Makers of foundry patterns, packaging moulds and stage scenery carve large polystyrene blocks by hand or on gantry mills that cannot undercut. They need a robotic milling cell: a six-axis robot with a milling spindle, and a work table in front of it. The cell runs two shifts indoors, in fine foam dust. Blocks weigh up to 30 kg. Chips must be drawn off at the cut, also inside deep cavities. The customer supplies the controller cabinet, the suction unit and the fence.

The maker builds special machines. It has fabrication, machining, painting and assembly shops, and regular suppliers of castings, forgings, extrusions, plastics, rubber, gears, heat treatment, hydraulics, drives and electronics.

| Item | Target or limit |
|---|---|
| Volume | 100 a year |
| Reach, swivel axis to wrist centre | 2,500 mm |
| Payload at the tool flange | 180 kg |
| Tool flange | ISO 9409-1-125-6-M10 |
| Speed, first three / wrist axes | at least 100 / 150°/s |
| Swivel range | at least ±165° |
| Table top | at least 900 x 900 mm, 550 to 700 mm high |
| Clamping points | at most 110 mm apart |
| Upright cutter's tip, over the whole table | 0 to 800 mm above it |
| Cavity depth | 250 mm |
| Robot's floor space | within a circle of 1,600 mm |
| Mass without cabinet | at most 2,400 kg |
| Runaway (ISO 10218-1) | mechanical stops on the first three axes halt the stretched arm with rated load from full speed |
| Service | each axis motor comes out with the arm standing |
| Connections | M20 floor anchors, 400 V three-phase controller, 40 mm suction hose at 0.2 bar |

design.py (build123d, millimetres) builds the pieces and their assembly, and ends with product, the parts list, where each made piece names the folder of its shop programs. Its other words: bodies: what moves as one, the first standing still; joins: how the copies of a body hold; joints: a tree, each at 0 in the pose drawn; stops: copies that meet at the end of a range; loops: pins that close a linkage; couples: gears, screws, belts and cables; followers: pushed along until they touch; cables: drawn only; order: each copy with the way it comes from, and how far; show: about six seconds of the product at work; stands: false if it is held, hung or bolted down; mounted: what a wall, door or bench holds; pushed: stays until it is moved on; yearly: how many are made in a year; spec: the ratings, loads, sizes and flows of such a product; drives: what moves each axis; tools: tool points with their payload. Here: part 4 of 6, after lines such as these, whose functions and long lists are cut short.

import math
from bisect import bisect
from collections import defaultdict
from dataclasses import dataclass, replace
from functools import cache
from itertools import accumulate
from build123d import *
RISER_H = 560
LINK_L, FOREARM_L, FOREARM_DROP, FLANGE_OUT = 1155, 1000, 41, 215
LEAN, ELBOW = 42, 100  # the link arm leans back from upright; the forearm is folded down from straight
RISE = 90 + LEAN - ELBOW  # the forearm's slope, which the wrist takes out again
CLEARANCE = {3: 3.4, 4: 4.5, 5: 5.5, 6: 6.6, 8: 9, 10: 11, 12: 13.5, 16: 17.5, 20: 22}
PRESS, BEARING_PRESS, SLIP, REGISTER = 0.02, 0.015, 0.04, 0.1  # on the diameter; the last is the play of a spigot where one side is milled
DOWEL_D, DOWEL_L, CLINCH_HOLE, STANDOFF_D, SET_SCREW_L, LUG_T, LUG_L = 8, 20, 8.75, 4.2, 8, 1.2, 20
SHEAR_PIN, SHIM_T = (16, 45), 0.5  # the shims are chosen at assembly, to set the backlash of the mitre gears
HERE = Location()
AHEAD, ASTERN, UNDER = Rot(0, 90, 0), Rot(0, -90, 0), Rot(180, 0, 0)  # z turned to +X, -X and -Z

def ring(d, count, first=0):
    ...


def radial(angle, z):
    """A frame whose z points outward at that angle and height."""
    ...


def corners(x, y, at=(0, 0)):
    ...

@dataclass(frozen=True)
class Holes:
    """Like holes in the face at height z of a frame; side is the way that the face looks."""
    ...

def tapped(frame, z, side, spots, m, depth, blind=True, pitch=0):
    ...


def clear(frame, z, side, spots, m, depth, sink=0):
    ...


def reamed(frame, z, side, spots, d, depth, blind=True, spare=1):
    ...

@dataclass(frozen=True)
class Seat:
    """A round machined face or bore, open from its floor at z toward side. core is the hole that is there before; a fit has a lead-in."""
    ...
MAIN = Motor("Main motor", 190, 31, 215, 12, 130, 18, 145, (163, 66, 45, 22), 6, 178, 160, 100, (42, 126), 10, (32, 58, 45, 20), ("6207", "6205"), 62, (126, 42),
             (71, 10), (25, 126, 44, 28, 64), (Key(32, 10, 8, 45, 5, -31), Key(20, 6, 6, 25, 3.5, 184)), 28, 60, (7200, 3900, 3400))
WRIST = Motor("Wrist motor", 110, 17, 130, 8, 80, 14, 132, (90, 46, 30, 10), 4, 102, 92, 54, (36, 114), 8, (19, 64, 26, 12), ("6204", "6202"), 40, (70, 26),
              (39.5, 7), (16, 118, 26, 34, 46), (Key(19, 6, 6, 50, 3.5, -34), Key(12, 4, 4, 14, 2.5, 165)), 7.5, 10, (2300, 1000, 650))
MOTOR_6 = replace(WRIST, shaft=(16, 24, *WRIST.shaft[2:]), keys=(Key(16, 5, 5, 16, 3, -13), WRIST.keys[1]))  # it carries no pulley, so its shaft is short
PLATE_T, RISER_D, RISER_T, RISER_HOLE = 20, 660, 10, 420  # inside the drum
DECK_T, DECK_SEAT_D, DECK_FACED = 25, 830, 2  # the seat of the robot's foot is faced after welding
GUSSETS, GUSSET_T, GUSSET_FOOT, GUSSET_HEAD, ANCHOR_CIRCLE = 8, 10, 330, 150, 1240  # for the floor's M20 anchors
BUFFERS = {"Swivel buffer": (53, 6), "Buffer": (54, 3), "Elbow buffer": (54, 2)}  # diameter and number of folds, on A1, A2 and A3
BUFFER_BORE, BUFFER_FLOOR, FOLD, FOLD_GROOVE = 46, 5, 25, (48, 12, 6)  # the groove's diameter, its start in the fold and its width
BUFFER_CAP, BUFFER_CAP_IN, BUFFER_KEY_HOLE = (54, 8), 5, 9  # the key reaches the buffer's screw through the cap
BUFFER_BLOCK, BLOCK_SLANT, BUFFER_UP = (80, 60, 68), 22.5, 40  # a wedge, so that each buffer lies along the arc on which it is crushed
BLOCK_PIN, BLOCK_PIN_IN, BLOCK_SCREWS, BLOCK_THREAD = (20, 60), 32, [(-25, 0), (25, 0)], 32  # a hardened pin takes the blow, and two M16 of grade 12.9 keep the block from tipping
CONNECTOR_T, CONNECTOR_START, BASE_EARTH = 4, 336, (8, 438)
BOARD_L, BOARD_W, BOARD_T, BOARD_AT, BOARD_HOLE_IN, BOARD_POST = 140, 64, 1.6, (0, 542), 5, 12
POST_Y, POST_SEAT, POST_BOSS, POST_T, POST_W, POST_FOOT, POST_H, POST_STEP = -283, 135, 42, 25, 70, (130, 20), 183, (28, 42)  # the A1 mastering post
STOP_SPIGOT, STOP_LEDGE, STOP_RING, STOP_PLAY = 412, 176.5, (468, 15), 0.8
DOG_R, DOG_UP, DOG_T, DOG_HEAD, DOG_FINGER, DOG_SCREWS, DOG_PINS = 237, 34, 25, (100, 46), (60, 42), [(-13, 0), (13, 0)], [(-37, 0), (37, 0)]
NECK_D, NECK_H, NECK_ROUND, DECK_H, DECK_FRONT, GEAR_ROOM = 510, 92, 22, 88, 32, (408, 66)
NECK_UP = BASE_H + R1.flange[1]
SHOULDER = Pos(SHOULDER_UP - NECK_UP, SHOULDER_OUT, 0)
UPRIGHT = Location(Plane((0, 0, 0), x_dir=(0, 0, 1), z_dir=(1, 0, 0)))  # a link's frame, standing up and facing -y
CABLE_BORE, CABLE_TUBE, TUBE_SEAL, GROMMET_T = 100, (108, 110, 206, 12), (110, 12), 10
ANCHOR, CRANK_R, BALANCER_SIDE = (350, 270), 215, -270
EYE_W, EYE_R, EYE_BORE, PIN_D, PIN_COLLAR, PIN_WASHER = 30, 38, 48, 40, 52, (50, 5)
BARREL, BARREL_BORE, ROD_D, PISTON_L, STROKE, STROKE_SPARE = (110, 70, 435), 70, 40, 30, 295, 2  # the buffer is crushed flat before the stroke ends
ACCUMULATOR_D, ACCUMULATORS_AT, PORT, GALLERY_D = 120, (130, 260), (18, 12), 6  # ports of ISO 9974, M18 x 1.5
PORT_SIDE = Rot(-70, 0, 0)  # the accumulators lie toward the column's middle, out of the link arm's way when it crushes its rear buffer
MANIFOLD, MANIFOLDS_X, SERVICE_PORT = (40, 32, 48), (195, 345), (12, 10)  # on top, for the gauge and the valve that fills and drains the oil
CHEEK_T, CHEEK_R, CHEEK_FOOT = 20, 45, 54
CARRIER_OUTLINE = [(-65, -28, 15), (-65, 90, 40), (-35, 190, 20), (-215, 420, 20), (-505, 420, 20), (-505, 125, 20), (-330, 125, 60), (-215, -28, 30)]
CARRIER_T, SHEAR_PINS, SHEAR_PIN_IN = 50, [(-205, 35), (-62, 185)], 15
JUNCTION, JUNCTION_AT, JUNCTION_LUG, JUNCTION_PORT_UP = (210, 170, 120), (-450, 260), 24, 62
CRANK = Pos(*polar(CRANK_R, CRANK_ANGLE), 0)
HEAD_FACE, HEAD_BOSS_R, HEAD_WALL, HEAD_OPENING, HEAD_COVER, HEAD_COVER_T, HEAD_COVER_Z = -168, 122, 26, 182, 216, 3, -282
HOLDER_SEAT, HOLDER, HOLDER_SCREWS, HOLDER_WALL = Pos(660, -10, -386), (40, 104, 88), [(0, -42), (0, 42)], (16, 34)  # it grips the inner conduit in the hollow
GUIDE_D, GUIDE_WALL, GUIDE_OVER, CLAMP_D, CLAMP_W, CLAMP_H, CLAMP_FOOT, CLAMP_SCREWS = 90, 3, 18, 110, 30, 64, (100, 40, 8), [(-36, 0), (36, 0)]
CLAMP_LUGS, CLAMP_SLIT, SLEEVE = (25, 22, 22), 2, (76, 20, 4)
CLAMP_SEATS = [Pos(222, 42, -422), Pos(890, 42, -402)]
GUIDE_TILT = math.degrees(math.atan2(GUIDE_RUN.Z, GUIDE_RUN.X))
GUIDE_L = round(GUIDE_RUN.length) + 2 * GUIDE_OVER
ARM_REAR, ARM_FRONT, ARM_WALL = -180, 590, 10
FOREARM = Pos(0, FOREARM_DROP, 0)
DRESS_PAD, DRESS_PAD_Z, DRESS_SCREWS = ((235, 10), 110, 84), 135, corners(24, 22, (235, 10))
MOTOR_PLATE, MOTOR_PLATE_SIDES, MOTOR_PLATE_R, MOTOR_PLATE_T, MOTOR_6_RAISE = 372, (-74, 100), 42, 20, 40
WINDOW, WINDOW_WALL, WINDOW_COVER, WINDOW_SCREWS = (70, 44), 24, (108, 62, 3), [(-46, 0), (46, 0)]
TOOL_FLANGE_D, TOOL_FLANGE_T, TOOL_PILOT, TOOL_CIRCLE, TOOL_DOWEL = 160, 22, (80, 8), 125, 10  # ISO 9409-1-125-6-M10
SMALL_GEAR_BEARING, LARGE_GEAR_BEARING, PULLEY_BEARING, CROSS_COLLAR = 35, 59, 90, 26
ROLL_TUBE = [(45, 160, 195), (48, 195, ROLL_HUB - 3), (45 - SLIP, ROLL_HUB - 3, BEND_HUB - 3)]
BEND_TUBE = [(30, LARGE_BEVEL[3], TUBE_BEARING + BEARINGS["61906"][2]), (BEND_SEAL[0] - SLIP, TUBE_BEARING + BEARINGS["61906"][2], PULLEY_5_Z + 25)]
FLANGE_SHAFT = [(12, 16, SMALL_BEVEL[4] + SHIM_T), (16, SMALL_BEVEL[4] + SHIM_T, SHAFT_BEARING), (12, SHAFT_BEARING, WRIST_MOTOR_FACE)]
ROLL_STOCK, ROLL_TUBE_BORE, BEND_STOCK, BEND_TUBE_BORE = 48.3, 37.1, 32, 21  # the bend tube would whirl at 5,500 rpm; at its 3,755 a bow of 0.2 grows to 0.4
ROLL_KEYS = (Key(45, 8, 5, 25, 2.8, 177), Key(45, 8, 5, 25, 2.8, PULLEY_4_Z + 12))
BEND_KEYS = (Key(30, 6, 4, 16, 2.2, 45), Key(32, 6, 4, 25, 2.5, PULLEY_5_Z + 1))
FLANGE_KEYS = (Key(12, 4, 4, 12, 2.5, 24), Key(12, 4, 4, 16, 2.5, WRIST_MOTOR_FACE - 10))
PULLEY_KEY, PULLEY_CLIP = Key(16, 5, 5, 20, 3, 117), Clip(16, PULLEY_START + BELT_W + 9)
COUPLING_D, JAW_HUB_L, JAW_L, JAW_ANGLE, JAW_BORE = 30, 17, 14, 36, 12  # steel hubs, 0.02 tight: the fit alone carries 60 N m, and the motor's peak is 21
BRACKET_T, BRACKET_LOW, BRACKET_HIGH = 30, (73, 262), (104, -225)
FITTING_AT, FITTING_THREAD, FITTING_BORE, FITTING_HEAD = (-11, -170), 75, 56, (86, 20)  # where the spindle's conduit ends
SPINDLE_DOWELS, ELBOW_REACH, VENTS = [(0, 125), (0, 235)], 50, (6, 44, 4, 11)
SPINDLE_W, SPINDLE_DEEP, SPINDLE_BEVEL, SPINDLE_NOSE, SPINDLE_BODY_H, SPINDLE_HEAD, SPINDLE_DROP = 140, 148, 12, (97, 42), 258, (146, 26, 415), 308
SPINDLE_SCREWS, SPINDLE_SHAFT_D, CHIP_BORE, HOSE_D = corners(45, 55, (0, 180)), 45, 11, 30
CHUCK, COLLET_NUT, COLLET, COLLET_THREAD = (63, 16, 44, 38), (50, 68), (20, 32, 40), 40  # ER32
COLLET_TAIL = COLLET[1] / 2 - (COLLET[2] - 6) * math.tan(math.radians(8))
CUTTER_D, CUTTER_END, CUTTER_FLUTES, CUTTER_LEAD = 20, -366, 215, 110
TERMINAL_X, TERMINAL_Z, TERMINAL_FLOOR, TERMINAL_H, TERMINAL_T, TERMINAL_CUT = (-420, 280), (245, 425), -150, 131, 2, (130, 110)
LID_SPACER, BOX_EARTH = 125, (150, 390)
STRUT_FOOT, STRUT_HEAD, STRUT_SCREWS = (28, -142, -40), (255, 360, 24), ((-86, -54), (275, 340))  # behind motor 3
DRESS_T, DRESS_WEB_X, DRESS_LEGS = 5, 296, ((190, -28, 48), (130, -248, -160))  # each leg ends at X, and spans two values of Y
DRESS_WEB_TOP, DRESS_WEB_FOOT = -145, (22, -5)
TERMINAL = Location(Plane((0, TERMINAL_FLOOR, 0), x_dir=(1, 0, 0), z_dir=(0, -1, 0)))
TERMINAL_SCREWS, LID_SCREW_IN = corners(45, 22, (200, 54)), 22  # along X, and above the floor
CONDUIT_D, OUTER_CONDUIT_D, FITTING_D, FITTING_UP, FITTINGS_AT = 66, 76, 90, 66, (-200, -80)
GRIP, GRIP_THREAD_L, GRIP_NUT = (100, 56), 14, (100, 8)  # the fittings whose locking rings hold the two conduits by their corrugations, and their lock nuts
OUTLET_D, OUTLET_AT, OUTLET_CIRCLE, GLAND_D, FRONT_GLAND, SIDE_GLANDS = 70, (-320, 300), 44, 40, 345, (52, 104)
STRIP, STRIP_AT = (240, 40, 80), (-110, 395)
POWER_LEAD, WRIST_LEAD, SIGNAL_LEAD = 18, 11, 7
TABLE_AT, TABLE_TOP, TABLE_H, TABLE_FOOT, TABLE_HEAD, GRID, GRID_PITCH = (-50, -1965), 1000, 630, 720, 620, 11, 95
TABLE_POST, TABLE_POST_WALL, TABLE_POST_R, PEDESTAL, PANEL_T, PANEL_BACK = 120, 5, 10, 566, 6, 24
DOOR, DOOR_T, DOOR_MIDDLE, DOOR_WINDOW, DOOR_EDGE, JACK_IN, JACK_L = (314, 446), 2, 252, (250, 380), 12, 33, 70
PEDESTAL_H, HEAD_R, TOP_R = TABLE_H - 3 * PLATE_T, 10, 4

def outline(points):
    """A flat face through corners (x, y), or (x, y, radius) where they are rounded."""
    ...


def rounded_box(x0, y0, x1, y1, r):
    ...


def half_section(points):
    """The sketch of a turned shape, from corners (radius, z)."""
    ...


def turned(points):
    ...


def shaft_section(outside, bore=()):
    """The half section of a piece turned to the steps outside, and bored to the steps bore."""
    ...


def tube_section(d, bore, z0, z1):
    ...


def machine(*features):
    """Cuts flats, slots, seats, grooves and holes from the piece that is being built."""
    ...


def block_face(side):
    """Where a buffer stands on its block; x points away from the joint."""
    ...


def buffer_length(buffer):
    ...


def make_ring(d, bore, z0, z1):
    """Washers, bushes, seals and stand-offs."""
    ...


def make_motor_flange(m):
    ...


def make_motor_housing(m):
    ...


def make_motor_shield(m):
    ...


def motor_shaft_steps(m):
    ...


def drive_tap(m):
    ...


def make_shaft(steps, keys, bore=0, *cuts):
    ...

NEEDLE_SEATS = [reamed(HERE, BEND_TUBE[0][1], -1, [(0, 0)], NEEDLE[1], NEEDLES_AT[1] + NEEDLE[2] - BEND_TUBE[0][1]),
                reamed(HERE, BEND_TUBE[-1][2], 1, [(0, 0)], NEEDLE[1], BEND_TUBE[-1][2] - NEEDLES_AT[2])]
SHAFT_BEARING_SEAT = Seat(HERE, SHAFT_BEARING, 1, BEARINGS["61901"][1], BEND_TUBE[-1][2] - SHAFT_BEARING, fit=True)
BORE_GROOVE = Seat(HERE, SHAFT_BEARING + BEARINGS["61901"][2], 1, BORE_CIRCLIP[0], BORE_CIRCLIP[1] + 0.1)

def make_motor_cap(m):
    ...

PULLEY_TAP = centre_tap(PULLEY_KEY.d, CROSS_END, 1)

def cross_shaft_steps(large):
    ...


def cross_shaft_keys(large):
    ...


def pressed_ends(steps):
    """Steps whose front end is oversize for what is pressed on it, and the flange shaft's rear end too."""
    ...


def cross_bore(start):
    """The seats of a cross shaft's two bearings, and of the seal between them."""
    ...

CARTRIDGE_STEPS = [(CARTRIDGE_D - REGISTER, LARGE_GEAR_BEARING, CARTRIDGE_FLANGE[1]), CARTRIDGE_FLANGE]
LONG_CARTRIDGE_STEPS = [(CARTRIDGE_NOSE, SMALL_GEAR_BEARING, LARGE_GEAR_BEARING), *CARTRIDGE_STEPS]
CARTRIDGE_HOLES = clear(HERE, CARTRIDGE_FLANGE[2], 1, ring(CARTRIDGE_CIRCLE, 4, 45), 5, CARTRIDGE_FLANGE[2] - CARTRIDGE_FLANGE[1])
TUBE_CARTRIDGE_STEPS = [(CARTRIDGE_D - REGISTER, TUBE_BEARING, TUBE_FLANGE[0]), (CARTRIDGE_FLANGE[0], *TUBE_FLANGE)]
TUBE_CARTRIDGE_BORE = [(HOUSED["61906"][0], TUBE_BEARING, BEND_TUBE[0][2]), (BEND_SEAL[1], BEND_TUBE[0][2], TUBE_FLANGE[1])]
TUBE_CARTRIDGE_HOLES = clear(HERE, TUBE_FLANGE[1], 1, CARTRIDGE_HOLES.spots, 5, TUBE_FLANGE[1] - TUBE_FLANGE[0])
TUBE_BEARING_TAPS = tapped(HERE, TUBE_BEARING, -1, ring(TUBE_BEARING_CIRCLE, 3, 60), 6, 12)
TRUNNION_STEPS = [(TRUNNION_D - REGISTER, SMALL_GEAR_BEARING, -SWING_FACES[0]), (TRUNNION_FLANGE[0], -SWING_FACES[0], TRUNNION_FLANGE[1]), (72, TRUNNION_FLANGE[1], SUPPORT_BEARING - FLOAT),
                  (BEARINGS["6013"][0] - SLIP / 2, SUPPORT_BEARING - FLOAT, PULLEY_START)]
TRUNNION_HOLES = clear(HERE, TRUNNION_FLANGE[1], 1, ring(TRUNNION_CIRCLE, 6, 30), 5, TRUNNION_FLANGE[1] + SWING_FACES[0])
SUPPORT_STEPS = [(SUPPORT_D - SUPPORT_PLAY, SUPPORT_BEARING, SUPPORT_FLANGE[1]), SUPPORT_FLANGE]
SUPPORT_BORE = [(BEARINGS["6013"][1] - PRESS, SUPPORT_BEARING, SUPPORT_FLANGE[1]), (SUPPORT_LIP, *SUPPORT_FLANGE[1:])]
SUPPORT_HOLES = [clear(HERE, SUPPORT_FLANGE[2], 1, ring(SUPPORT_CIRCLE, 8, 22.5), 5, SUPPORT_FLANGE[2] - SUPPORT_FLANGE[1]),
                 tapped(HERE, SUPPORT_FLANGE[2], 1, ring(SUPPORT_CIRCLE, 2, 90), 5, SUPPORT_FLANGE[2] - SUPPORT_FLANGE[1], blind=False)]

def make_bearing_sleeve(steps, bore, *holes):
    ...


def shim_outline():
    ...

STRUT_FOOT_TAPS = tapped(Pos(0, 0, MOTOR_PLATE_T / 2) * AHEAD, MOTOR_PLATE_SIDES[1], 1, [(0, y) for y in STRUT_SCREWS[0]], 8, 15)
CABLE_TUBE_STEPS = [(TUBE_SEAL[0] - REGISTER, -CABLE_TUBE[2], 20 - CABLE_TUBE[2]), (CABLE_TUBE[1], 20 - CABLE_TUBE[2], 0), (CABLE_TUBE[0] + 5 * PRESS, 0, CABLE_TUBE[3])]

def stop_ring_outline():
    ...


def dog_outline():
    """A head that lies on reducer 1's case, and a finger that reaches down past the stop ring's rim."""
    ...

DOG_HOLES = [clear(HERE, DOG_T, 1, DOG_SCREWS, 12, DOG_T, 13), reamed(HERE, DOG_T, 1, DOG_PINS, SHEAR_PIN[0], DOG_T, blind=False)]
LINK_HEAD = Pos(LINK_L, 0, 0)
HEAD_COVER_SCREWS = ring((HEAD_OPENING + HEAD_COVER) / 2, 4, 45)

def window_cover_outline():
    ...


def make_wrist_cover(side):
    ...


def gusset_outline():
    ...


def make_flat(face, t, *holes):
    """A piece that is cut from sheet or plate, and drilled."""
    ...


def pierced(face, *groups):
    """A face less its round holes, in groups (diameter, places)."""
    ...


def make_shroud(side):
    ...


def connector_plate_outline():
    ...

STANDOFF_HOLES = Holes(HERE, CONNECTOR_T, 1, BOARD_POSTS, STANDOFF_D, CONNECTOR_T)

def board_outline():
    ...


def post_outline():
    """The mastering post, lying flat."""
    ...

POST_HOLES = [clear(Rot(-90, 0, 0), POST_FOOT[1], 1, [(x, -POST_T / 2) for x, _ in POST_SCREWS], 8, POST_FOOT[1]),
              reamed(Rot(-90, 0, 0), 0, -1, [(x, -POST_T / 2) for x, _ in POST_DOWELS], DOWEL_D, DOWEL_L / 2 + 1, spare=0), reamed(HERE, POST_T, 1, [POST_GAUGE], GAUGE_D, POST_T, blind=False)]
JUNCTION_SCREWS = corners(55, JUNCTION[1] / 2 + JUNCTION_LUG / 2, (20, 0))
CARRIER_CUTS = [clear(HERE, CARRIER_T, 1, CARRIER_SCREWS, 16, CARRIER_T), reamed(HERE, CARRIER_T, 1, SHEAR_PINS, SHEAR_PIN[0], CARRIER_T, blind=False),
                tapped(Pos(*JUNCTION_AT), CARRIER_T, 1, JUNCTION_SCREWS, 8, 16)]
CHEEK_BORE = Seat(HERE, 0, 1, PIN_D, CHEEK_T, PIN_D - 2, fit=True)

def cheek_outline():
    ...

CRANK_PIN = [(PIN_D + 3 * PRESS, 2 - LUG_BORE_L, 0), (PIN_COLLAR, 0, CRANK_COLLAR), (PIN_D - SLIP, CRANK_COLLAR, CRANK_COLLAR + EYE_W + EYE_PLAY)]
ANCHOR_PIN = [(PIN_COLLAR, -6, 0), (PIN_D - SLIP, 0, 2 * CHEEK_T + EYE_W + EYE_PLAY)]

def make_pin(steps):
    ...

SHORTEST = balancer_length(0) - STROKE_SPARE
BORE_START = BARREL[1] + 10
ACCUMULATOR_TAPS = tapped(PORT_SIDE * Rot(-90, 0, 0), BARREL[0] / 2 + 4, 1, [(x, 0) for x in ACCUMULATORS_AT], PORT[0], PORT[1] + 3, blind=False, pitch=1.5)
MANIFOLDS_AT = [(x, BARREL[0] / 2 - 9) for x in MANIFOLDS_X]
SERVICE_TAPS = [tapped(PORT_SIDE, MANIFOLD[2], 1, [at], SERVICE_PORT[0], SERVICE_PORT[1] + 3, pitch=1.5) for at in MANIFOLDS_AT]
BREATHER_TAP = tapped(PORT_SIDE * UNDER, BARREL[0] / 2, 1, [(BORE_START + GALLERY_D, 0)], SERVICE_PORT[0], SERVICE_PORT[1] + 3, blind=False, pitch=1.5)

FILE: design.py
def eye():
    """A rod end about z, with its neck along x."""
    with BuildPart() as part:
        with BuildSketch():
            Circle(EYE_R)
            Rectangle(EYE_R + 12, ROD_D + 4, align=(Align.MIN, Align.CENTER))
            Circle(EYE_BORE / 2, mode=Mode.SUBTRACT)
        extrude(amount=EYE_W / 2, both=True)
    return part.part


def make_balancer_barrel():
    d, start, end = BARREL
    with BuildPart() as part:
        add(eye())
        add(AHEAD * turned([(0, EYE_R + 8), (EYE_W / 2, EYE_R + 8), (EYE_W / 2, start - 6), (d / 2 - 20, start - 6), (d / 2, start + 4, 4), (d / 2, end, 6), (0, end)]))
        with Locations(PORT_SIDE * Pos((ACCUMULATORS_AT[0] + ACCUMULATORS_AT[1]) / 2, d / 2 - 6, 0)):
            Box(ACCUMULATORS_AT[1] - ACCUMULATORS_AT[0] + 50, 20, 50)
        with Locations(*[PORT_SIDE * Pos(*at, MANIFOLD[2] / 2) for at in MANIFOLDS_AT]):
            Box(*MANIFOLD)
        stop, gallery = BORE_START + PISTON_L + STROKE, (d + BARREL_BORE) / 4 - 2
        add(AHEAD * turned([(0, BORE_START), (BARREL_BORE / 2, BORE_START), (BARREL_BORE / 2, stop), (ROD_D / 2, stop), (ROD_D / 2, end), (0, end)]), mode=Mode.SUBTRACT)
        machine(ACCUMULATOR_TAPS, Holes(PORT_SIDE * Pos(0, gallery, 0) * ASTERN, -ACCUMULATORS_AT[0], 1, [(0, 0)], GALLERY_D, stop - 1 - ACCUMULATORS_AT[0]),  # oil from the rod's side
                Holes(ACCUMULATOR_TAPS.frame, gallery, 1, [(stop - GALLERY_D, 0)], GALLERY_D - 1, GALLERY_D * 2),
                *SERVICE_TAPS, Holes(PORT_SIDE, MANIFOLD[2], 1, MANIFOLDS_AT, GALLERY_D - 1, MANIFOLD[2] + GALLERY_D / 2),
                BREATHER_TAP, Holes(BREATHER_TAP.frame, d / 2, 1, BREATHER_TAP.spots, GALLERY_D - 1, d / 4))  # the other side breathes through a filter
    return part.part


def make_balancer_rod():
    far, rod, piston = SHORTEST - BORE_START, (ROD_D - 0.1) / 2, (BARREL_BORE - 0.1) / 2
    with BuildPart() as part:
        add(eye())
        add(AHEAD * turned([(0, EYE_R + 6), (rod, EYE_R + 6), (rod, far - PISTON_L), (piston, far - PISTON_L), (piston, far), (0, far)]))
    return part.part


def make_accumulator():
    r = ACCUMULATOR_D / 2
    with BuildPart() as part:
        revolve(half_section([(0, -PORT[1]), (PORT[0] / 2, -PORT[1]), (PORT[0] / 2, 0), (18, 0), (18, 14), (r, 14, r - 20), (r, 14 + 2 * r, r - 14), (12, 14 + 2 * r),
                              (12, 30 + 2 * r, 2), (0, 30 + 2 * r)]), Axis.Z)  # on top, the cap of its gas valve
    return part.part


def make_port_fitting(d, high):
    """What is screwed into a service port: a hexagon, and on it the body of a gauge, a valve under its cap, or a filter."""
    thread, deep = SERVICE_PORT
    with BuildPart() as part:
        with BuildSketch():
            RegularPolygon(8.5, 6, major_radius=False)
        extrude(amount=8)
        revolve(half_section([(0, -deep), (thread / 2, -deep), (thread / 2, 8), (d / 2, 8), (d / 2, 8 + high, 2), (0, 8 + high)]), Axis.Z)
    return part.part


BLOCK_HOLES = clear(HERE, BUFFER_BLOCK[2], 1, BLOCK_SCREWS, 16, BUFFER_BLOCK[2], 17)
BLOCK_PIN_HOLE = reamed(HERE, 0, -1, [(0, 0)], BLOCK_PIN[0], BLOCK_PIN[1] - BLOCK_PIN_IN + 1)
BLOCK_TAPS = {side: tapped(block_face(side), 0, 1, [(0, 0)], 8, 17) for side in (1, -1)}
BUFFER_HOLE = clear(HERE, BUFFER_FLOOR, 1, [(0, 0)], 8, BUFFER_FLOOR)
BUFFER_CAP_STEPS = [(BUFFER_BORE + 4 * PRESS, -BUFFER_CAP_IN, 0), (BUFFER_CAP[0], 0, BUFFER_CAP[1])]


def block_outline():
    x, y, slope = BUFFER_BLOCK[0] / 2, BUFFER_BLOCK[1] / 2, math.tan(math.radians(BLOCK_SLANT))
    return outline([(u, v * (y + u * slope)) for u, v in corners(x, 1)])


def buffer_cuts(buffer):
    """The bore, and the groove of each fold."""
    (d, start, width), folds = FOLD_GROOVE, BUFFERS[buffer][1]
    return [Seat(HERE, BUFFER_FLOOR, 1, BUFFER_BORE, folds * FOLD, fit=True), *[Seat(HERE, BUFFER_FLOOR + k * FOLD + start, 1, d, width) for k in range(folds)]]


def make_buffer(buffer):
    with BuildPart() as part:
        revolve(shaft_section([(BUFFERS[buffer][0], 0, buffer_length(buffer))]), Axis.Z)
        machine(*buffer_cuts(buffer), BUFFER_HOLE)
    return part.part


def make_buffer_cap():
    with BuildPart() as part:
        revolve(shaft_section(BUFFER_CAP_STEPS), Axis.Z)
        Hole(BUFFER_KEY_HOLE / 2)
    return part.part


# ======== Dress pack

CLAMP_HOLES = clear(HERE, -CLAMP_FOOT[2], -1, CLAMP_SCREWS, 8, CLAMP_FOOT[2])
CLAMP_AXIS = Pos(0, 0, -CLAMP_H) * Rot(0, 90 - GUIDE_TILT, 0)
CLAMP_SCREW_AT = -CLAMP_D / 2 - 8
CLAMP_SCREW_HOLE = clear(CLAMP_AXIS * AHEAD, CLAMP_LUGS[0] / 2, 1, [(0, CLAMP_SCREW_AT)], 6, (CLAMP_LUGS[0] + CLAMP_SLIT) / 2)
CLAMP_INSERT = tapped(CLAMP_AXIS * AHEAD, -CLAMP_SLIT / 2, 1, [(0, CLAMP_SCREW_AT)], 6, (CLAMP_LUGS[0] - CLAMP_SLIT) / 2, blind=False)
JUNCTION_HOLES = clear(HERE, 6, 1, JUNCTION_SCREWS, 8, 6)
JUNCTION_PORTS = ((-42, OUTER_CONDUIT_D), (56, CONDUIT_D))
GLAND_OUT = 8
JUNCTION_GLANDS = [(-8, 21, HOSE_D), (-37, 14, POWER_LEAD), (-61, 14, POWER_LEAD), (-37, 37, POWER_LEAD), *[(y, up, SIGNAL_LEAD) for y in (-55, -67) for up in (31, 43)]]


def make_clamp():
    length, width, t = CLAMP_FOOT
    with BuildPart() as part:
        extrude(rounded_box(-length / 2, -width / 2, length / 2, width / 2, 12), -t)
        Box(CLAMP_W - 2, width - 2, CLAMP_H / 2, align=(Align.CENTER, Align.CENTER, Align.MAX))
        add(CLAMP_AXIS * turned([(0, -CLAMP_W / 2), (CLAMP_D / 2, -CLAMP_W / 2, 6), (CLAMP_D / 2, CLAMP_W / 2, 6), (0, CLAMP_W / 2)]))
        with Locations(CLAMP_AXIS * Pos(0, CLAMP_SCREW_AT + 2, 0)):
            Box(*CLAMP_LUGS)
            Box(CLAMP_SLIT, GUIDE_D / 2, 2 * CLAMP_W, mode=Mode.SUBTRACT)
        add(CLAMP_AXIS * Pos(0, 0, -CLAMP_W) * Solid.make_cylinder(GUIDE_D / 2, 2 * CLAMP_W), mode=Mode.SUBTRACT)
        machine(CLAMP_HOLES, CLAMP_SCREW_HOLE, CLAMP_INSERT)
    return part.part


def make_tube_sleeve(d, tube_bore, sizes):
    """It keeps what runs through a tube off its edge; those of the guide tube also grip the conduit."""
    (bore, deep, lip), seat = sizes, tube_bore / 2 + 0.2
    with BuildPart() as part:
        revolve(half_section([(bore / 2, -deep), (seat, -deep), (seat, 0), (d / 2, 0), (d / 2, lip, 1), (bore / 2, lip, lip - 1)]), Axis.Z)
    return part.part


HOLDER_INSERTS = tapped(HERE, 0, -1, HOLDER_SCREWS, 8, 16)

def make_conduit_holder():
    """Its two shells are closed on the conduit before the harness is drawn in; it is drawn in one piece."""
    length, width, high = HOLDER
    with BuildPart() as part:
        extrude(Plane.YZ * rounded_box(-width / 2, 0, width / 2, high, 4), length / 2, both=True)
        machine(Holes(Pos(0, 0, high / 2) * AHEAD, length / 2, 1, [(0, 0)], CONDUIT_D, length), HOLDER_INSERTS)
    return part.part


def make_conduit_grip(d):
    """It goes through the terminal box's wall toward -z. The ribs of its locking ring lie in the conduit's corrugations."""
    (head, long), thread = GRIP, FITTING_D / 2
    with BuildPart() as part:
        revolve(half_section([(d / 2, -GRIP_THREAD_L), (thread, -GRIP_THREAD_L), (thread, 0), (head / 2, 0), (head / 2, long / 4, 1), (head / 2 - 4, long / 4), (head / 2 - 4, long, 2), (d / 2, long, 3)]), Axis.Z)
    return part.part


def make_conduit_insert():
    """A split rubber ring that grips the spindle's conduit in its clamp."""
    return make_ring(GUIDE_D, CONDUIT_D + 0.5, -CLAMP_W / 2, CLAMP_W / 2)


def make_conduit_fitting():
    """It goes through the spindle's bracket toward +z; the conduit turns in its head."""
    (d, long), thread = FITTING_HEAD, FITTING_THREAD / 2
    with BuildPart() as part:
        revolve(half_section([(CONDUIT_D / 2 + 0.5, -long, 1), (d / 2, -long, 3), (d / 2, 0), (thread, 0), (thread, BRACKET_T + 8), (FITTING_BORE / 2, BRACKET_T + 8, 3),
                              (FITTING_BORE / 2, -2), (CONDUIT_D / 2 + 0.5, -2)]), Axis.Z)
    return part.part


def make_junction_box():
    """The harness's distributor on the column, with the fittings of both conduits."""
    length, width, high = JUNCTION
    with BuildPart() as part:
        extrude(rounded_box(-length / 2, -width / 2, length / 2, width / 2, 12), high)
        extrude(rounded_box(10 - length / 2, -width / 2 - JUNCTION_LUG, length / 2 - 10, width / 2 + JUNCTION_LUG, 8), 6)
        extrude(Pos(0, 0, 4) * rounded_box(4 - length / 2, 4 - width / 2, length / 2 - 4, width / 2 - 4, 8), high - 8, mode=Mode.SUBTRACT)
        for x, d in JUNCTION_PORTS:
            add(Pos(x, 2 - width / 2, JUNCTION_PORT_UP) * Rot(90, 0, 0) * Solid.make_cylinder(d / 2 + 5, 6))
        for y, up, d in JUNCTION_GLANDS:
            add(Pos(length / 2 - 2, y, up) * AHEAD * Solid.make_cylinder(d / 2 + 2, 2 + GLAND_OUT))
        machine(JUNCTION_HOLES)
    return part.part


def wall(p, q, high, t):
    """A wall that is folded up from the edge p to q of a floor; the floor lies to its left."""
    run = Vector(*q) - Vector(*p)
    section = outline([(0, 0), (2 * t, 0, 2 * t), (2 * t, high), (t, high), (t, t, t), (0, t)])
    return Solid.extrude(Plane(Vector(*p), x_dir=run.cross(Vector(0, 0, 1)), z_dir=-run) * section, run)


def terminal_floor(inset):
    (x0, x1), (y0, y1), (cut_x, cut_y) = TERMINAL_X, TERMINAL_Z, TERMINAL_CUT
    return [(x1 - inset, y0 + inset), (x1 - inset, y1 - inset), (x0 + cut_x + inset, y1 - inset), (x0 + inset, y1 - cut_y - inset), (x0 + inset, y0 + inset)]


LID_SCREWS = [(TERMINAL_X[1] - LID_SCREW_IN, TERMINAL_Z[0] + LID_SCREW_IN + 8), (TERMINAL_X[1] - LID_SCREW_IN, TERMINAL_Z[1] - LID_SCREW_IN),
              (TERMINAL_X[0] + TERMINAL_CUT[0] + 10, TERMINAL_Z[1] - LID_SCREW_IN), (TERMINAL_X[0] + LID_SCREW_IN, TERMINAL_Z[0] + LID_SCREW_IN)]
STRIP_SCREWS = [(STRIP_AT[0] + side * (STRIP[0] / 2 + 10), STRIP_AT[1]) for side in (1, -1)]
LEFT_WALL = Pos(0, TERMINAL_Z[0], 0) * Rot(90, 0, 0)
FRONT_WALL = Pos(TERMINAL_X[1], 0, 0) * Location(Plane.YZ)
CLINCH_NUTS, FLOOR_SCREWS = [*LID_SCREWS, *STRIP_SCREWS, BOX_EARTH], [(ARM_REAR - PLATE_T / 2, z) for z in STRUT_SCREWS[1]]
TERMINAL_FLOOR_HOLES = [(CLINCH_HOLE, CLINCH_NUTS), (CLEARANCE[6], FLOOR_SCREWS), (OUTLET_D, [OUTLET_AT])]
TERMINAL_LEFT_HOLES = [(CLEARANCE[6], TERMINAL_SCREWS), (FITTING_D + 0.5, [(x, FITTING_UP) for x in FITTINGS_AT]), (GLAND_D, [(x, FITTING_UP) for x in SIDE_GLANDS])]
TERMINAL_FRONT_HOLES = [(GLAND_D, [(FRONT_GLAND, FITTING_UP)])]


def terminal_walls():
    """The box's floor and its four square walls; the lid closes the slanted side."""
    floor = terminal_floor(2 * TERMINAL_T)
    return floor, [(floor[k - 1], floor[k], TERMINAL_H) for k in (0, 2, 1, 4)]


def make_terminal_box():
    (floor, walls), t = terminal_walls(), TERMINAL_T
    with BuildPart() as part:
        extrude(pierced(outline(floor), *TERMINAL_FLOOR_HOLES), t, dir=(0, 0, 1))
        add([wall(*side, t) for side in walls])
        machine(*[Holes(frame, 0, 1, spots, d, t) for frame, groups in ((LEFT_WALL, TERMINAL_LEFT_HOLES), (FRONT_WALL, TERMINAL_FRONT_HOLES)) for d, spots in groups])
    return part.part


LID_HOLES = (CLEARANCE[6], [(x, -y) for x, y in LID_SCREWS])


def lid_walls():
    """The lid on its back: its plate, and the apron on its slanted edge."""
    e, d, c, b, a = [Vector(x, -y) for x, y in terminal_floor(0)]
    along = (c - b).normalized()
    b, c = b + Vector(0, 2 * TERMINAL_T / along.X), c - Vector(2 * TERMINAL_T / along.Y, 0)
    p, q = [(end.X, end.Y) for end in (b + along * 6, c - along * 6)]
    return [(a.X, a.Y, 3), (b.X, b.Y), p, q, (c.X, c.Y), (d.X, d.Y, 3), (e.X, e.Y, 3)], [(p, q, TERMINAL_H + TERMINAL_T)]


def make_terminal_lid():
    plate, (apron,) = lid_walls()
    with BuildPart() as part:
        extrude(pierced(outline(plate), LID_HOLES), TERMINAL_T, dir=(0, 0, 1))
        add(wall(*apron, TERMINAL_T))
    return part.part


def make_grommet(d, holes):
    """A rubber cable entry that grips both faces of the box's wall, from z = 0 down."""
    r, t = d / 2, TERMINAL_T
    with BuildPart() as part:
        revolve(half_section([(0, -t - 3), (r - 0.5, -t - 3), (r + 0.7, -t), (r, -t), (r, 0), (r + 4, 0), (r + 4, 6, 3), (0, 6)]), Axis.Z)
        machine(*[Holes(HERE, 6, 1, [at], bore, t + 9) for at, bore in holes])
    return part.part


OUTLET_HOLES = [(at, d + 0.5) for at, d in zip([(0, 0), *ring(OUTLET_CIRCLE, 6)], [SIGNAL_LEAD] + [WRIST_LEAD, SIGNAL_LEAD] * 3)]
STRIP_HOLES = clear(HERE, 6, 1, [(x - STRIP_AT[0], 0) for x, _ in STRIP_SCREWS], 6, 2)


def make_terminal_strip():
    """The terminals sit in a sealed housing of their own: the box round it only guards the cables."""
    length, width, high = STRIP
    with BuildPart() as part:
        with Locations((0, 0, 5)):
            Box(length + 40, 35, 2)
        extrude(Pos(0, 0, 6) * rounded_box(-length / 2, -width / 2, length / 2, width / 2, 4), high - 6)
        extrude(Pos(0, 0, high - 4) * rounded_box(-length / 2 - 1, -width / 2 - 1, length / 2 + 1, width / 2 + 1, 5), 6)
        machine(STRIP_HOLES)
    return part.part


STRUT_TOP = TERMINAL_FLOOR - FOREARM_DROP
STRUT_HOLES = [clear(STRUT_FOOT_TAPS.frame, MOTOR_PLATE_SIDES[1] + STRUT_FOOT[0], 1, STRUT_FOOT_TAPS.spots, 8, STRUT_FOOT[0]),
               tapped(Rot(90, 0, 0), -STRUT_TOP, 1, [(x, PLATE_T / 2) for x in STRUT_SCREWS[1]], 6, 12)]


def strut_outline():
    """It carries the rear of the terminal box from the edge of the motor plate, in whose frame it lies."""
    x, (foot, top, bottom), (start, end, tip) = MOTOR_PLATE_SIDES[1], STRUT_FOOT, STRUT_HEAD
    return outline([(x, top), (start, STRUT_TOP), (end, STRUT_TOP, 3), (end, STRUT_TOP + tip, 6), (x + foot, STRUT_SCREWS[0][0] - 18, 8), (x + foot, bottom, 3), (x, bottom)])


def dress_web():
    """The bracket's web between its two bends, across Z and Y."""
    inner, outer = DRESS_PAD_Z + 2 * DRESS_T, TERMINAL_Z[0] - 2 * DRESS_T
    return [(inner, DRESS_LEGS[0][2]), (inner, DRESS_WEB_TOP), (outer, DRESS_LEGS[1][1]), (outer, DRESS_WEB_FOOT[1]), (inner + DRESS_WEB_FOOT[0], DRESS_LEGS[0][2])]


DRESS_WEB = Pos(DRESS_WEB_X, 0, 0) * ASTERN
DRESS_HOLES = [clear(HERE, DRESS_PAD_Z + DRESS_T, 1, DRESS_SCREWS, 8, DRESS_T),
               clear(HERE, TERMINAL_Z[0] - DRESS_T, -1, [(x, TERMINAL_FLOOR - up) for x, up in TERMINAL_SCREWS], 6, DRESS_T)]


def make_dress_bracket():
    (inner, _), _, (outer, _), *_ = dress_web()
    (end_a, a0, a1), (end_b, b0, b1) = DRESS_LEGS
    with BuildPart() as part:
        extrude(DRESS_WEB * outline(dress_web()), DRESS_T, dir=(-1, 0, 0))
        add([DRESS_WEB * wall((inner, a1), (inner, a0), DRESS_WEB_X - end_a, DRESS_T), DRESS_WEB * wall((outer, b0), (outer, b1), DRESS_WEB_X - end_b, DRESS_T)])
        machine(*DRESS_HOLES)
    return part.part


# ======== Spindle

BRACKET_FRONT = [clear(HERE, BRACKET_T, 1, ring(TOOL_CIRCLE, 6), 10, BRACKET_T, 11), Seat(Pos(*FITTING_AT), 0, 1, FITTING_THREAD + 0.5, BRACKET_T),
                 reamed(HERE, BRACKET_T, 1, SPINDLE_DOWELS, DOWEL_D, DOWEL_L / 2)]
BRACKET_BACK = [clear(HERE, 0, -1, SPINDLE_SCREWS, 8, BRACKET_T, 9), reamed(HERE, 0, -1, [(0, TOOL_CIRCLE / 2)], TOOL_DOWEL, DOWEL_L / 2 + 1)]
SPINDLE_BACK = Pos(-SPINDLE_DEEP / 2, 0, SPINDLE_DROP) * Rot(-90, 0, 0) * AHEAD
SPINDLE_TAPS = tapped(SPINDLE_BACK, 0, -1, SPINDLE_SCREWS, 8, 18)
HOSE_TOP = SPINDLE_DROP - FITTING_AT[1]  # the hose's elbow on top of the spindle faces the conduit's fitting
SPINDLE_PLUG = Pos(20, -SPINDLE_HEAD[0] / 2 - 28, SPINDLE_HEAD[2] + 30) * Rot(-14, 0, 0)


def bracket_outline():
    (low_w, low), (high_w, high) = BRACKET_LOW, BRACKET_HIGH
    right = [(high_w, high, 24), (high_w, -40, 80), (low_w + 8, 60, 80), (low_w, low, 14)]
    return outline(right + [(-x, y, r) for x, y, r in right[::-1]])


def make_spindle_bracket():
    with BuildPart() as part:
        extrude(bracket_outline(), BRACKET_T)
        revolve(shaft_section([(TOOL_PILOT[0] - REGISTER, 1 - TOOL_PILOT[1], 2)]), Axis.Z)
        machine(*BRACKET_FRONT, *BRACKET_BACK)
    return part.part


def spindle_shaft_steps(play=0):
    return [(SPINDLE_SHAFT_D + play, 0, 110 - play), (SPINDLE_SHAFT_D + 25 + play, 110 - play, 230 + play), (SPINDLE_SHAFT_D - 10 + play, 230 + play, SPINDLE_HEAD[2] - 30 + play)]


def make_spindle_body():
    (nose_d, nose), (head_w, jut, top), x = SPINDLE_NOSE, SPINDLE_HEAD, SPINDLE_DEEP / 2
    with BuildPart() as part:
        with BuildSketch(Plane.XY.offset(nose)) as section:
            Rectangle(SPINDLE_DEEP, SPINDLE_W)
            chamfer(section.vertices(), SPINDLE_BEVEL)
        extrude(amount=SPINDLE_BODY_H - nose)
        revolve(half_section([(0, 0), (nose_d / 2, 0, 3), (nose_d / 2, nose / 2), (nose_d / 2 + 3, nose), (0, nose)]), Axis.Z)
        with BuildPart() as head:
            extrude(Plane.XZ * outline([(-x, SPINDLE_BODY_H), (x, SPINDLE_BODY_H), (x + jut, SPINDLE_BODY_H + jut), (x + jut, top, 14), (-x, top)]), head_w / 2, both=True)
            chamfer(head.edges().filter_by(Axis.Z).group_by(Axis.X)[0], 3)
        add(SPINDLE_PLUG * turned([(0, -90), (19, -90, 4), (19, 0, 6), (0, 0)]))
        add(Pos(20, 0, top - 14) * Rot(90, 0, 0) * Solid.make_cylinder(12, head_w / 2 + 34))
        elbow, bore = Pos(0, 0, HOSE_TOP) * ASTERN, HOSE_D / 2 - 3
        revolve(half_section([(0, top), (bore + 6, top), (bore + 6, HOSE_TOP + bore + 6, 6), (0, HOSE_TOP + bore + 6)]), Axis.Z)
        add(elbow * Solid.make_cylinder(bore + 5, ELBOW_REACH))
        revolve(half_section([(0, 0), *[(d / 2, z) for d, *ends in spindle_shaft_steps(0.1) for z in ends], (CHIP_BORE / 2 + 2, top - 29.9), (bore + 1, top), (bore + 1, HOSE_TOP + bore + 1),
                              (0, HOSE_TOP + bore + 1)]), Axis.Z, mode=Mode.SUBTRACT)
        add(elbow * Solid.make_cylinder(bore, ELBOW_REACH), mode=Mode.SUBTRACT)
        count, long, wide, pitch = VENTS  # the fan draws its air in at the top
        with BuildSketch(Plane.XY.offset(top)):
            with Locations((x - 18, 0)), GridLocations(0, pitch, 1, count):
                SlotOverall(long, wide)
        extrude(amount=-wide, mode=Mode.SUBTRACT)
        machine(SPINDLE_TAPS, reamed(SPINDLE_BACK, 0, -1, SPINDLE_DOWELS, DOWEL_D, DOWEL_L / 2 + 1))
    return part.part


def make_spindle_shaft():
    (flange_d, flange, neck_d, neck), (_, cone, long), end = CHUCK, COLLET, 10 - COLLET_NUT[1]
    with BuildPart() as part:
        revolve(half_section([(cone / 2, end), (COLLET_THREAD / 2, end), (COLLET_THREAD / 2, -neck), (neck_d / 2, -neck), (neck_d / 2, -flange), (flange_d / 2, -flange + 6), (flange_d / 2, -1),
                              (SPINDLE_SHAFT_D / 2, -1), *[(d / 2, z) for d, *ends in spindle_shaft_steps() for z in ends][1:], (CHIP_BORE / 2, SPINDLE_HEAD[2] - 30),
                              (CHIP_BORE / 2, end + long), (COLLET_TAIL, end + long), (COLLET_TAIL, end + long - 6)]), Axis.Z)
    return part.part


def make_collet():
    (bore, cone, long), end = COLLET, 10 - COLLET_NUT[1]
    with BuildPart() as part:
        revolve(half_section([(bore / 2, end - 6), (cone / 2, end - 6), (cone / 2, end), (COLLET_TAIL, end + long - 6), (bore / 2, end + long - 6)]), Axis.Z)
        for turn, z in ((0, end - 12), (30, end)):  # slit from either end, so that the nut closes it
            with PolarLocations(cone / 2, 6, turn), Locations((0, 0, z)):
                Box(cone / 2, 0.6, long - 2, align=(Align.CENTER, Align.CENTER, Align.MIN), mode=Mode.SUBTRACT)
    return part.part


def make_collet_nut():
    (d, end), start = COLLET_NUT, -CHUCK[3] - 3
    with BuildPart() as part:
        revolve(half_section([(CUTTER_D / 2 + 2, -end), (d / 2, -end, 4), (d / 2, start, 2), (COLLET_THREAD / 2, start), (COLLET_THREAD / 2, 4 - end), (CUTTER_D / 2 + 2, 4 - end)]), Axis.Z)
        with PolarLocations(d / 2, 6), Locations((0, 0, -end)):
            Box(5, 7, 24, mode=Mode.SUBTRACT)
    return part.part


def make_cutter():
    """A tube with two helical edges, and ports that lead the chips into its bore."""
    r, top = CUTTER_D / 2, 10 - COLLET_NUT[1] + COLLET[2]
    with BuildSketch() as section:
        Circle(r - 0.05)
        with PolarLocations(r + 2, 2):
            Circle(5.2, mode=Mode.SUBTRACT)
    with BuildPart() as part:
        add(Pos(0, 0, CUTTER_END) * Solid.extrude_linear_with_rotation(section.face(), (0, 0, 0), (0, 0, CUTTER_FLUTES), 360 * CUTTER_FLUTES / CUTTER_LEAD))
        revolve(tube_section(CUTTER_D, 0, CUTTER_END + CUTTER_FLUTES, top), Axis.Z)
        revolve(tube_section(CHIP_BORE, 0, CUTTER_END, top), Axis.Z, mode=Mode.SUBTRACT)
        add([radial(360 * up / CUTTER_LEAD, CUTTER_END + up) * Pos(0, 0, -CUTTER_D) * Solid.make_cylinder(2.5, 2 * CUTTER_D) for up in range(20, CUTTER_FLUTES, 45)], mode=Mode.SUBTRACT)
    return part.part


# ======== Table

POST_PLACES = corners(*[(PEDESTAL - TABLE_POST) / 2] * 2)
JACKS, TOP_SCREWS = ring(TABLE_FOOT - 2 * JACK_IN, 4), ring(6 * GRID_PITCH, 4)
DOOR_SCREWS = [(i * (DOOR[0] / 2 - DOOR_EDGE), j * (DOOR[1] / 2 - DOOR_EDGE)) for i in (-1, 0, 1) for j in (-1, 0, 1) if i or j]
GRID_TAPS = tapped(HERE, PLATE_T, 1, [(GRID_PITCH * (i - GRID // 2), GRID_PITCH * (j - GRID // 2)) for j in range(GRID) for i in range(GRID)], 10, PLATE_T, blind=False)
JACK_TAPS = tapped(HERE, PLATE_T, 1, JACKS, 16, PLATE_T, blind=False)
DOOR_TAPS = tapped(Pos(0, DOOR_MIDDLE), PANEL_T, 1, DOOR_SCREWS, 6, PANEL_T, blind=False)
HEAD_HOLES = clear(HERE, 0, -1, TOP_SCREWS, 10, PLATE_T)


def square(side, r):
    return rounded_box(-side / 2, -side / 2, side / 2, side / 2, r)


def table_foot_outline():
    return pierced(square(TABLE_FOOT, 6), (CLEARANCE[20], corners(*[TABLE_FOOT / 2 - JACK_IN] * 2) + POST_PLACES))


def make_table_post():
    with BuildPart() as part:
        with BuildSketch():
            RectangleRounded(TABLE_POST, TABLE_POST, TABLE_POST_R)
            RectangleRounded(TABLE_POST - 2 * TABLE_POST_WALL, TABLE_POST - 2 * TABLE_POST_WALL, TABLE_POST_R - TABLE_POST_WALL, mode=Mode.SUBTRACT)
        extrude(amount=PEDESTAL_H)
    return part.part


def panel_outline(window):
    half, (wide, high) = PEDESTAL / 2 - TABLE_POST, DOOR_WINDOW
    opening = [rounded_box(-wide / 2, DOOR_MIDDLE - high / 2, wide / 2, DOOR_MIDDLE + high / 2, 20).outer_wire()] * window
    return Face(outline([(-half, 0), (half, 0), (half, PEDESTAL_H), (-half, PEDESTAL_H)]).outer_wire(), opening)


def door_outline():
    return pierced(rounded_box(-DOOR[0] / 2, -DOOR[1] / 2, DOOR[0] / 2, DOOR[1] / 2, 4), (CLEARANCE[6], DOOR_SCREWS))


def head_cover_outline():
    return pierced(Face(Wire.make_circle(HEAD_COVER / 2)), (CLEARANCE[5], HEAD_COVER_SCREWS))


# ======== Pieces that share a form

def make_gusset():
    return make_flat(gusset_outline(), GUSSET_T)


def make_cable_tube():
    return make_shaft(CABLE_TUBE_STEPS, (), CABLE_BORE)


def make_mastering_post():
    return make_flat(post_outline(), POST_T, *POST_HOLES)


def make_stop_ring():
    return make_flat(stop_ring_outline(), STOP_RING[1])


def make_stop_dog():
    return make_flat(dog_outline(), DOG_T, *DOG_HOLES)


def make_connector_plate():
    return make_flat(connector_plate_outline(), CONNECTOR_T, STANDOFF_HOLES)


def make_encoder_board():
    return make_flat(board_outline(), BOARD_T)


def make_left_shroud():
    return make_shroud(-1)


def make_right_shroud():
    return make_shroud(1)


def make_main_motor_flange():
    return make_motor_flange(MAIN)


def make_main_motor_shaft():
    return make_shaft(motor_shaft_steps(MAIN), MAIN.keys, 0, MAIN.clip, drive_tap(MAIN))


def make_main_motor_housing():
    return make_motor_housing(MAIN)


def make_main_motor_shield():
    return make_motor_shield(MAIN)


def make_main_motor_cap():
    return make_motor_cap(MAIN)


def make_crank_pin():
    return make_pin(CRANK_PIN)


def make_buffer_block():
    return make_flat(block_outline(), BUFFER_BLOCK[2], BLOCK_HOLES, BLOCK_PIN_HOLE, *BLOCK_TAPS.values())


def make_balancer_plate():
    return make_flat(outline(CARRIER_OUTLINE), CARRIER_T, *CARRIER_CUTS)


def make_balancer_cheek():
    return make_flat(cheek_outline(), CHEEK_T, CHEEK_BORE)


def make_anchor_pin():
    return make_pin(ANCHOR_PIN)


def make_bend_tube():
    return make_shaft(pressed_ends(BEND_TUBE), BEND_KEYS, BEND_TUBE_BORE, *NEEDLE_SEATS, SHAFT_BEARING_SEAT, BORE_GROOVE)


def make_tube_cartridge():
    return make_bearing_sleeve(TUBE_CARTRIDGE_STEPS, TUBE_CARTRIDGE_BORE, TUBE_CARTRIDGE_HOLES, TUBE_BEARING_TAPS)


def make_cartridge_shim():
    return make_flat(shim_outline(), SHIM_T)


def make_flange_shaft():
    return make_shaft(pressed_ends(FLANGE_SHAFT), FLANGE_KEYS)


def make_bearing_cartridge():
    return make_bearing_sleeve(CARTRIDGE_STEPS, cross_bore(LARGE_GEAR_BEARING), CARTRIDGE_HOLES)


def make_long_cartridge():
    return make_bearing_sleeve(LONG_CARTRIDGE_STEPS, cross_bore(SMALL_GEAR_BEARING), CARTRIDGE_HOLES)


def make_support_flange():
    return make_bearing_sleeve(SUPPORT_STEPS, SUPPORT_BORE, *SUPPORT_HOLES)


def make_bend_cross_shaft():
    return make_shaft(cross_shaft_steps(True), cross_shaft_keys(True), 0, PULLEY_CLIP, PULLEY_TAP)


def make_flange_cross_shaft():
    return make_shaft(cross_shaft_steps(False), cross_shaft_keys(False), 0, PULLEY_CLIP, PULLEY_TAP)


def make_trunnion():
    return make_bearing_sleeve(TRUNNION_STEPS, cross_bore(SMALL_GEAR_BEARING), TRUNNION_HOLES)


def make_right_wrist_cover():
    return make_wrist_cover(1)


def make_left_wrist_cover():
    return make_wrist_cover(-1)


def make_roll_tube():
    return make_shaft(pressed_ends(ROLL_TUBE), ROLL_KEYS, ROLL_TUBE_BORE)


def make_wrist_motor_flange():
    return make_motor_flange(WRIST)


def make_wrist_motor_shaft():
    return make_shaft(motor_shaft_steps(WRIST), WRIST.keys, 0, WRIST.clip, drive_tap(WRIST))


def make_a6_motor_shaft():
    return make_shaft(motor_shaft_steps(MOTOR_6), MOTOR_6.keys, 0, MOTOR_6.clip, drive_tap(MOTOR_6))


def make_wrist_motor_housing():
    return make_motor_housing(WRIST)


def make_wrist_motor_shield():
    return make_motor_shield(WRIST)


def make_wrist_motor_cap():
    return make_motor_cap(WRIST)


def make_elbow_cover():
    return make_flat(head_cover_outline(), HEAD_COVER_T)

def make_belt_cover():
    return make_flat(window_cover_outline(), WINDOW_COVER[2])


def make_guide_tube():
    return make_ring(GUIDE_D, GUIDE_D - 2 * GUIDE_WALL, 0, GUIDE_L)


def make_box_bracket():
    return make_dress_bracket()


def make_box_strut():
    return make_flat(strut_outline(), PLATE_T, *STRUT_HOLES)


def make_table_foot():
    return make_flat(table_foot_outline(), PLATE_T, JACK_TAPS)


def make_door_panel():
    return make_flat(panel_outline(True), PANEL_T, DOOR_TAPS)


def make_side_panel():
    return make_flat(panel_outline(False), PANEL_T)


def make_table_head():
    return make_flat(square(TABLE_HEAD, HEAD_R), PLATE_T, HEAD_HOLES)


def make_table_top():
    return make_flat(square(TABLE_TOP, TOP_R), PLATE_T, GRID_TAPS)


def make_door():
    return make_flat(door_outline(), DOOR_T)


# ======== Where the links stand

DECK = Pos(0, 0, RISER_H)
BASE = DECK * Pos(0, 0, -DECK_FACED)
NECK = BASE * Pos(0, 0, NECK_UP)
COLUMN = NECK * UPRIGHT
LOWER = COLUMN * SHOULDER * Rot(0, 0, -LEAN)
UPPER = LOWER * LINK_HEAD * Rot(0, 0, ELBOW)
FORK = UPPER * FOREARM * Pos(FOREARM_L, 0, 0)
SWING = FORK * Rot(0, 0, RISE)
TOOL = SWING * Pos(FLANGE_OUT, 0, 0) * AHEAD
SPINDLE = SWING * Pos(FLANGE_OUT + BRACKET_T + SPINDLE_DEEP / 2, SPINDLE_DROP, 0) * Rot(90, 0, 0)
BOX = UPPER * TERMINAL
GUIDE = LOWER * CLAMP_SEATS[0] * CLAMP_AXIS * Pos(0, 0, -GUIDE_OVER)
CARRIER = NECK * Pos(0, 0, DECK_H)
JUNCTION_BOX = CARRIER * Pos(*JUNCTION_AT, CARRIER_T)
TABLE = Pos(*TABLE_AT)
ANCHOR_AT = NECK * Pos(BALANCER_SIDE, *ANCHOR)
EYE_AT = LOWER * CRANK * Pos(0, 0, BALANCER_SIDE)
PULL = (EYE_AT.position - ANCHOR_AT.position).normalized()
BALANCER = Location(Plane(ANCHOR_AT.position, x_dir=PULL, z_dir=(-1, 0, 0)))
UP, DOWN, SIDE = (0, 0, 1), (0, 0, -1), (1, 0, 0)


def point(frame, *at):
    return (frame * Pos(*at)).position


def way(frame, along=UP):
    return (point(frame, *along) - frame.position).normalized()


# ======== Assembly: each copy gets its place and its body as it is put in
# Screws are of grade 12.9 at the reducers, the stops and the counterbalance, else 8.8, and all are set with thread locker, which also seals through holes.
# The machined joints of motors, caps, cartridges and covers get a film of flange sealant, and the gear rooms are filled with gear oil

PLACES, BODIES, JOINS, PIECES, PARTS = defaultdict(list), defaultdict(list, base=[]), [], {}, {}
WHITE, GREY, BLACK, STEEL = "#e4e6e2 paint", "#a3a498 paint", "#1d1e20 paint", "steel"
JAW_COUPLING = f"jaw coupling {COUPLING_D}, backlash-free, 16 N m and 32 at peak"


def new(piece, place, on):
    PLACES[piece].append(place)
    name = f"{piece}-{len(PLACES[piece])}"
    BODIES[on].append(name)
    return name


def made(piece, material, finish, *taps):
    PIECES[piece] = {"folder": piece.lower().replace(" ", "_"), "material": material, "finish": finish}
    if threads := [t for h in taps if isinstance(h, Holes) and h.pitch for t in h.threads()]:
        PIECES[piece]["threads"] = threads
    return piece


def bought(piece, what, finish=None, grams=None, material=STEEL, threads=None):
    PIECES[piece] = {"bought": what} | ({"finish": finish, "material": material} if finish else {}) | ({"grams": grams} if grams else {}) | ({"threads": threads} if threads else {})
    return piece


def stud(d, pitch, length, male=True, start=0):
    return [{"male": male, "d": d, "pitch": pitch, "from": [0, 0, start], "to": [0, 0, start - length]}]


def join(how, first, *others):
    JOINS.extend([first, other, how] for other in others)
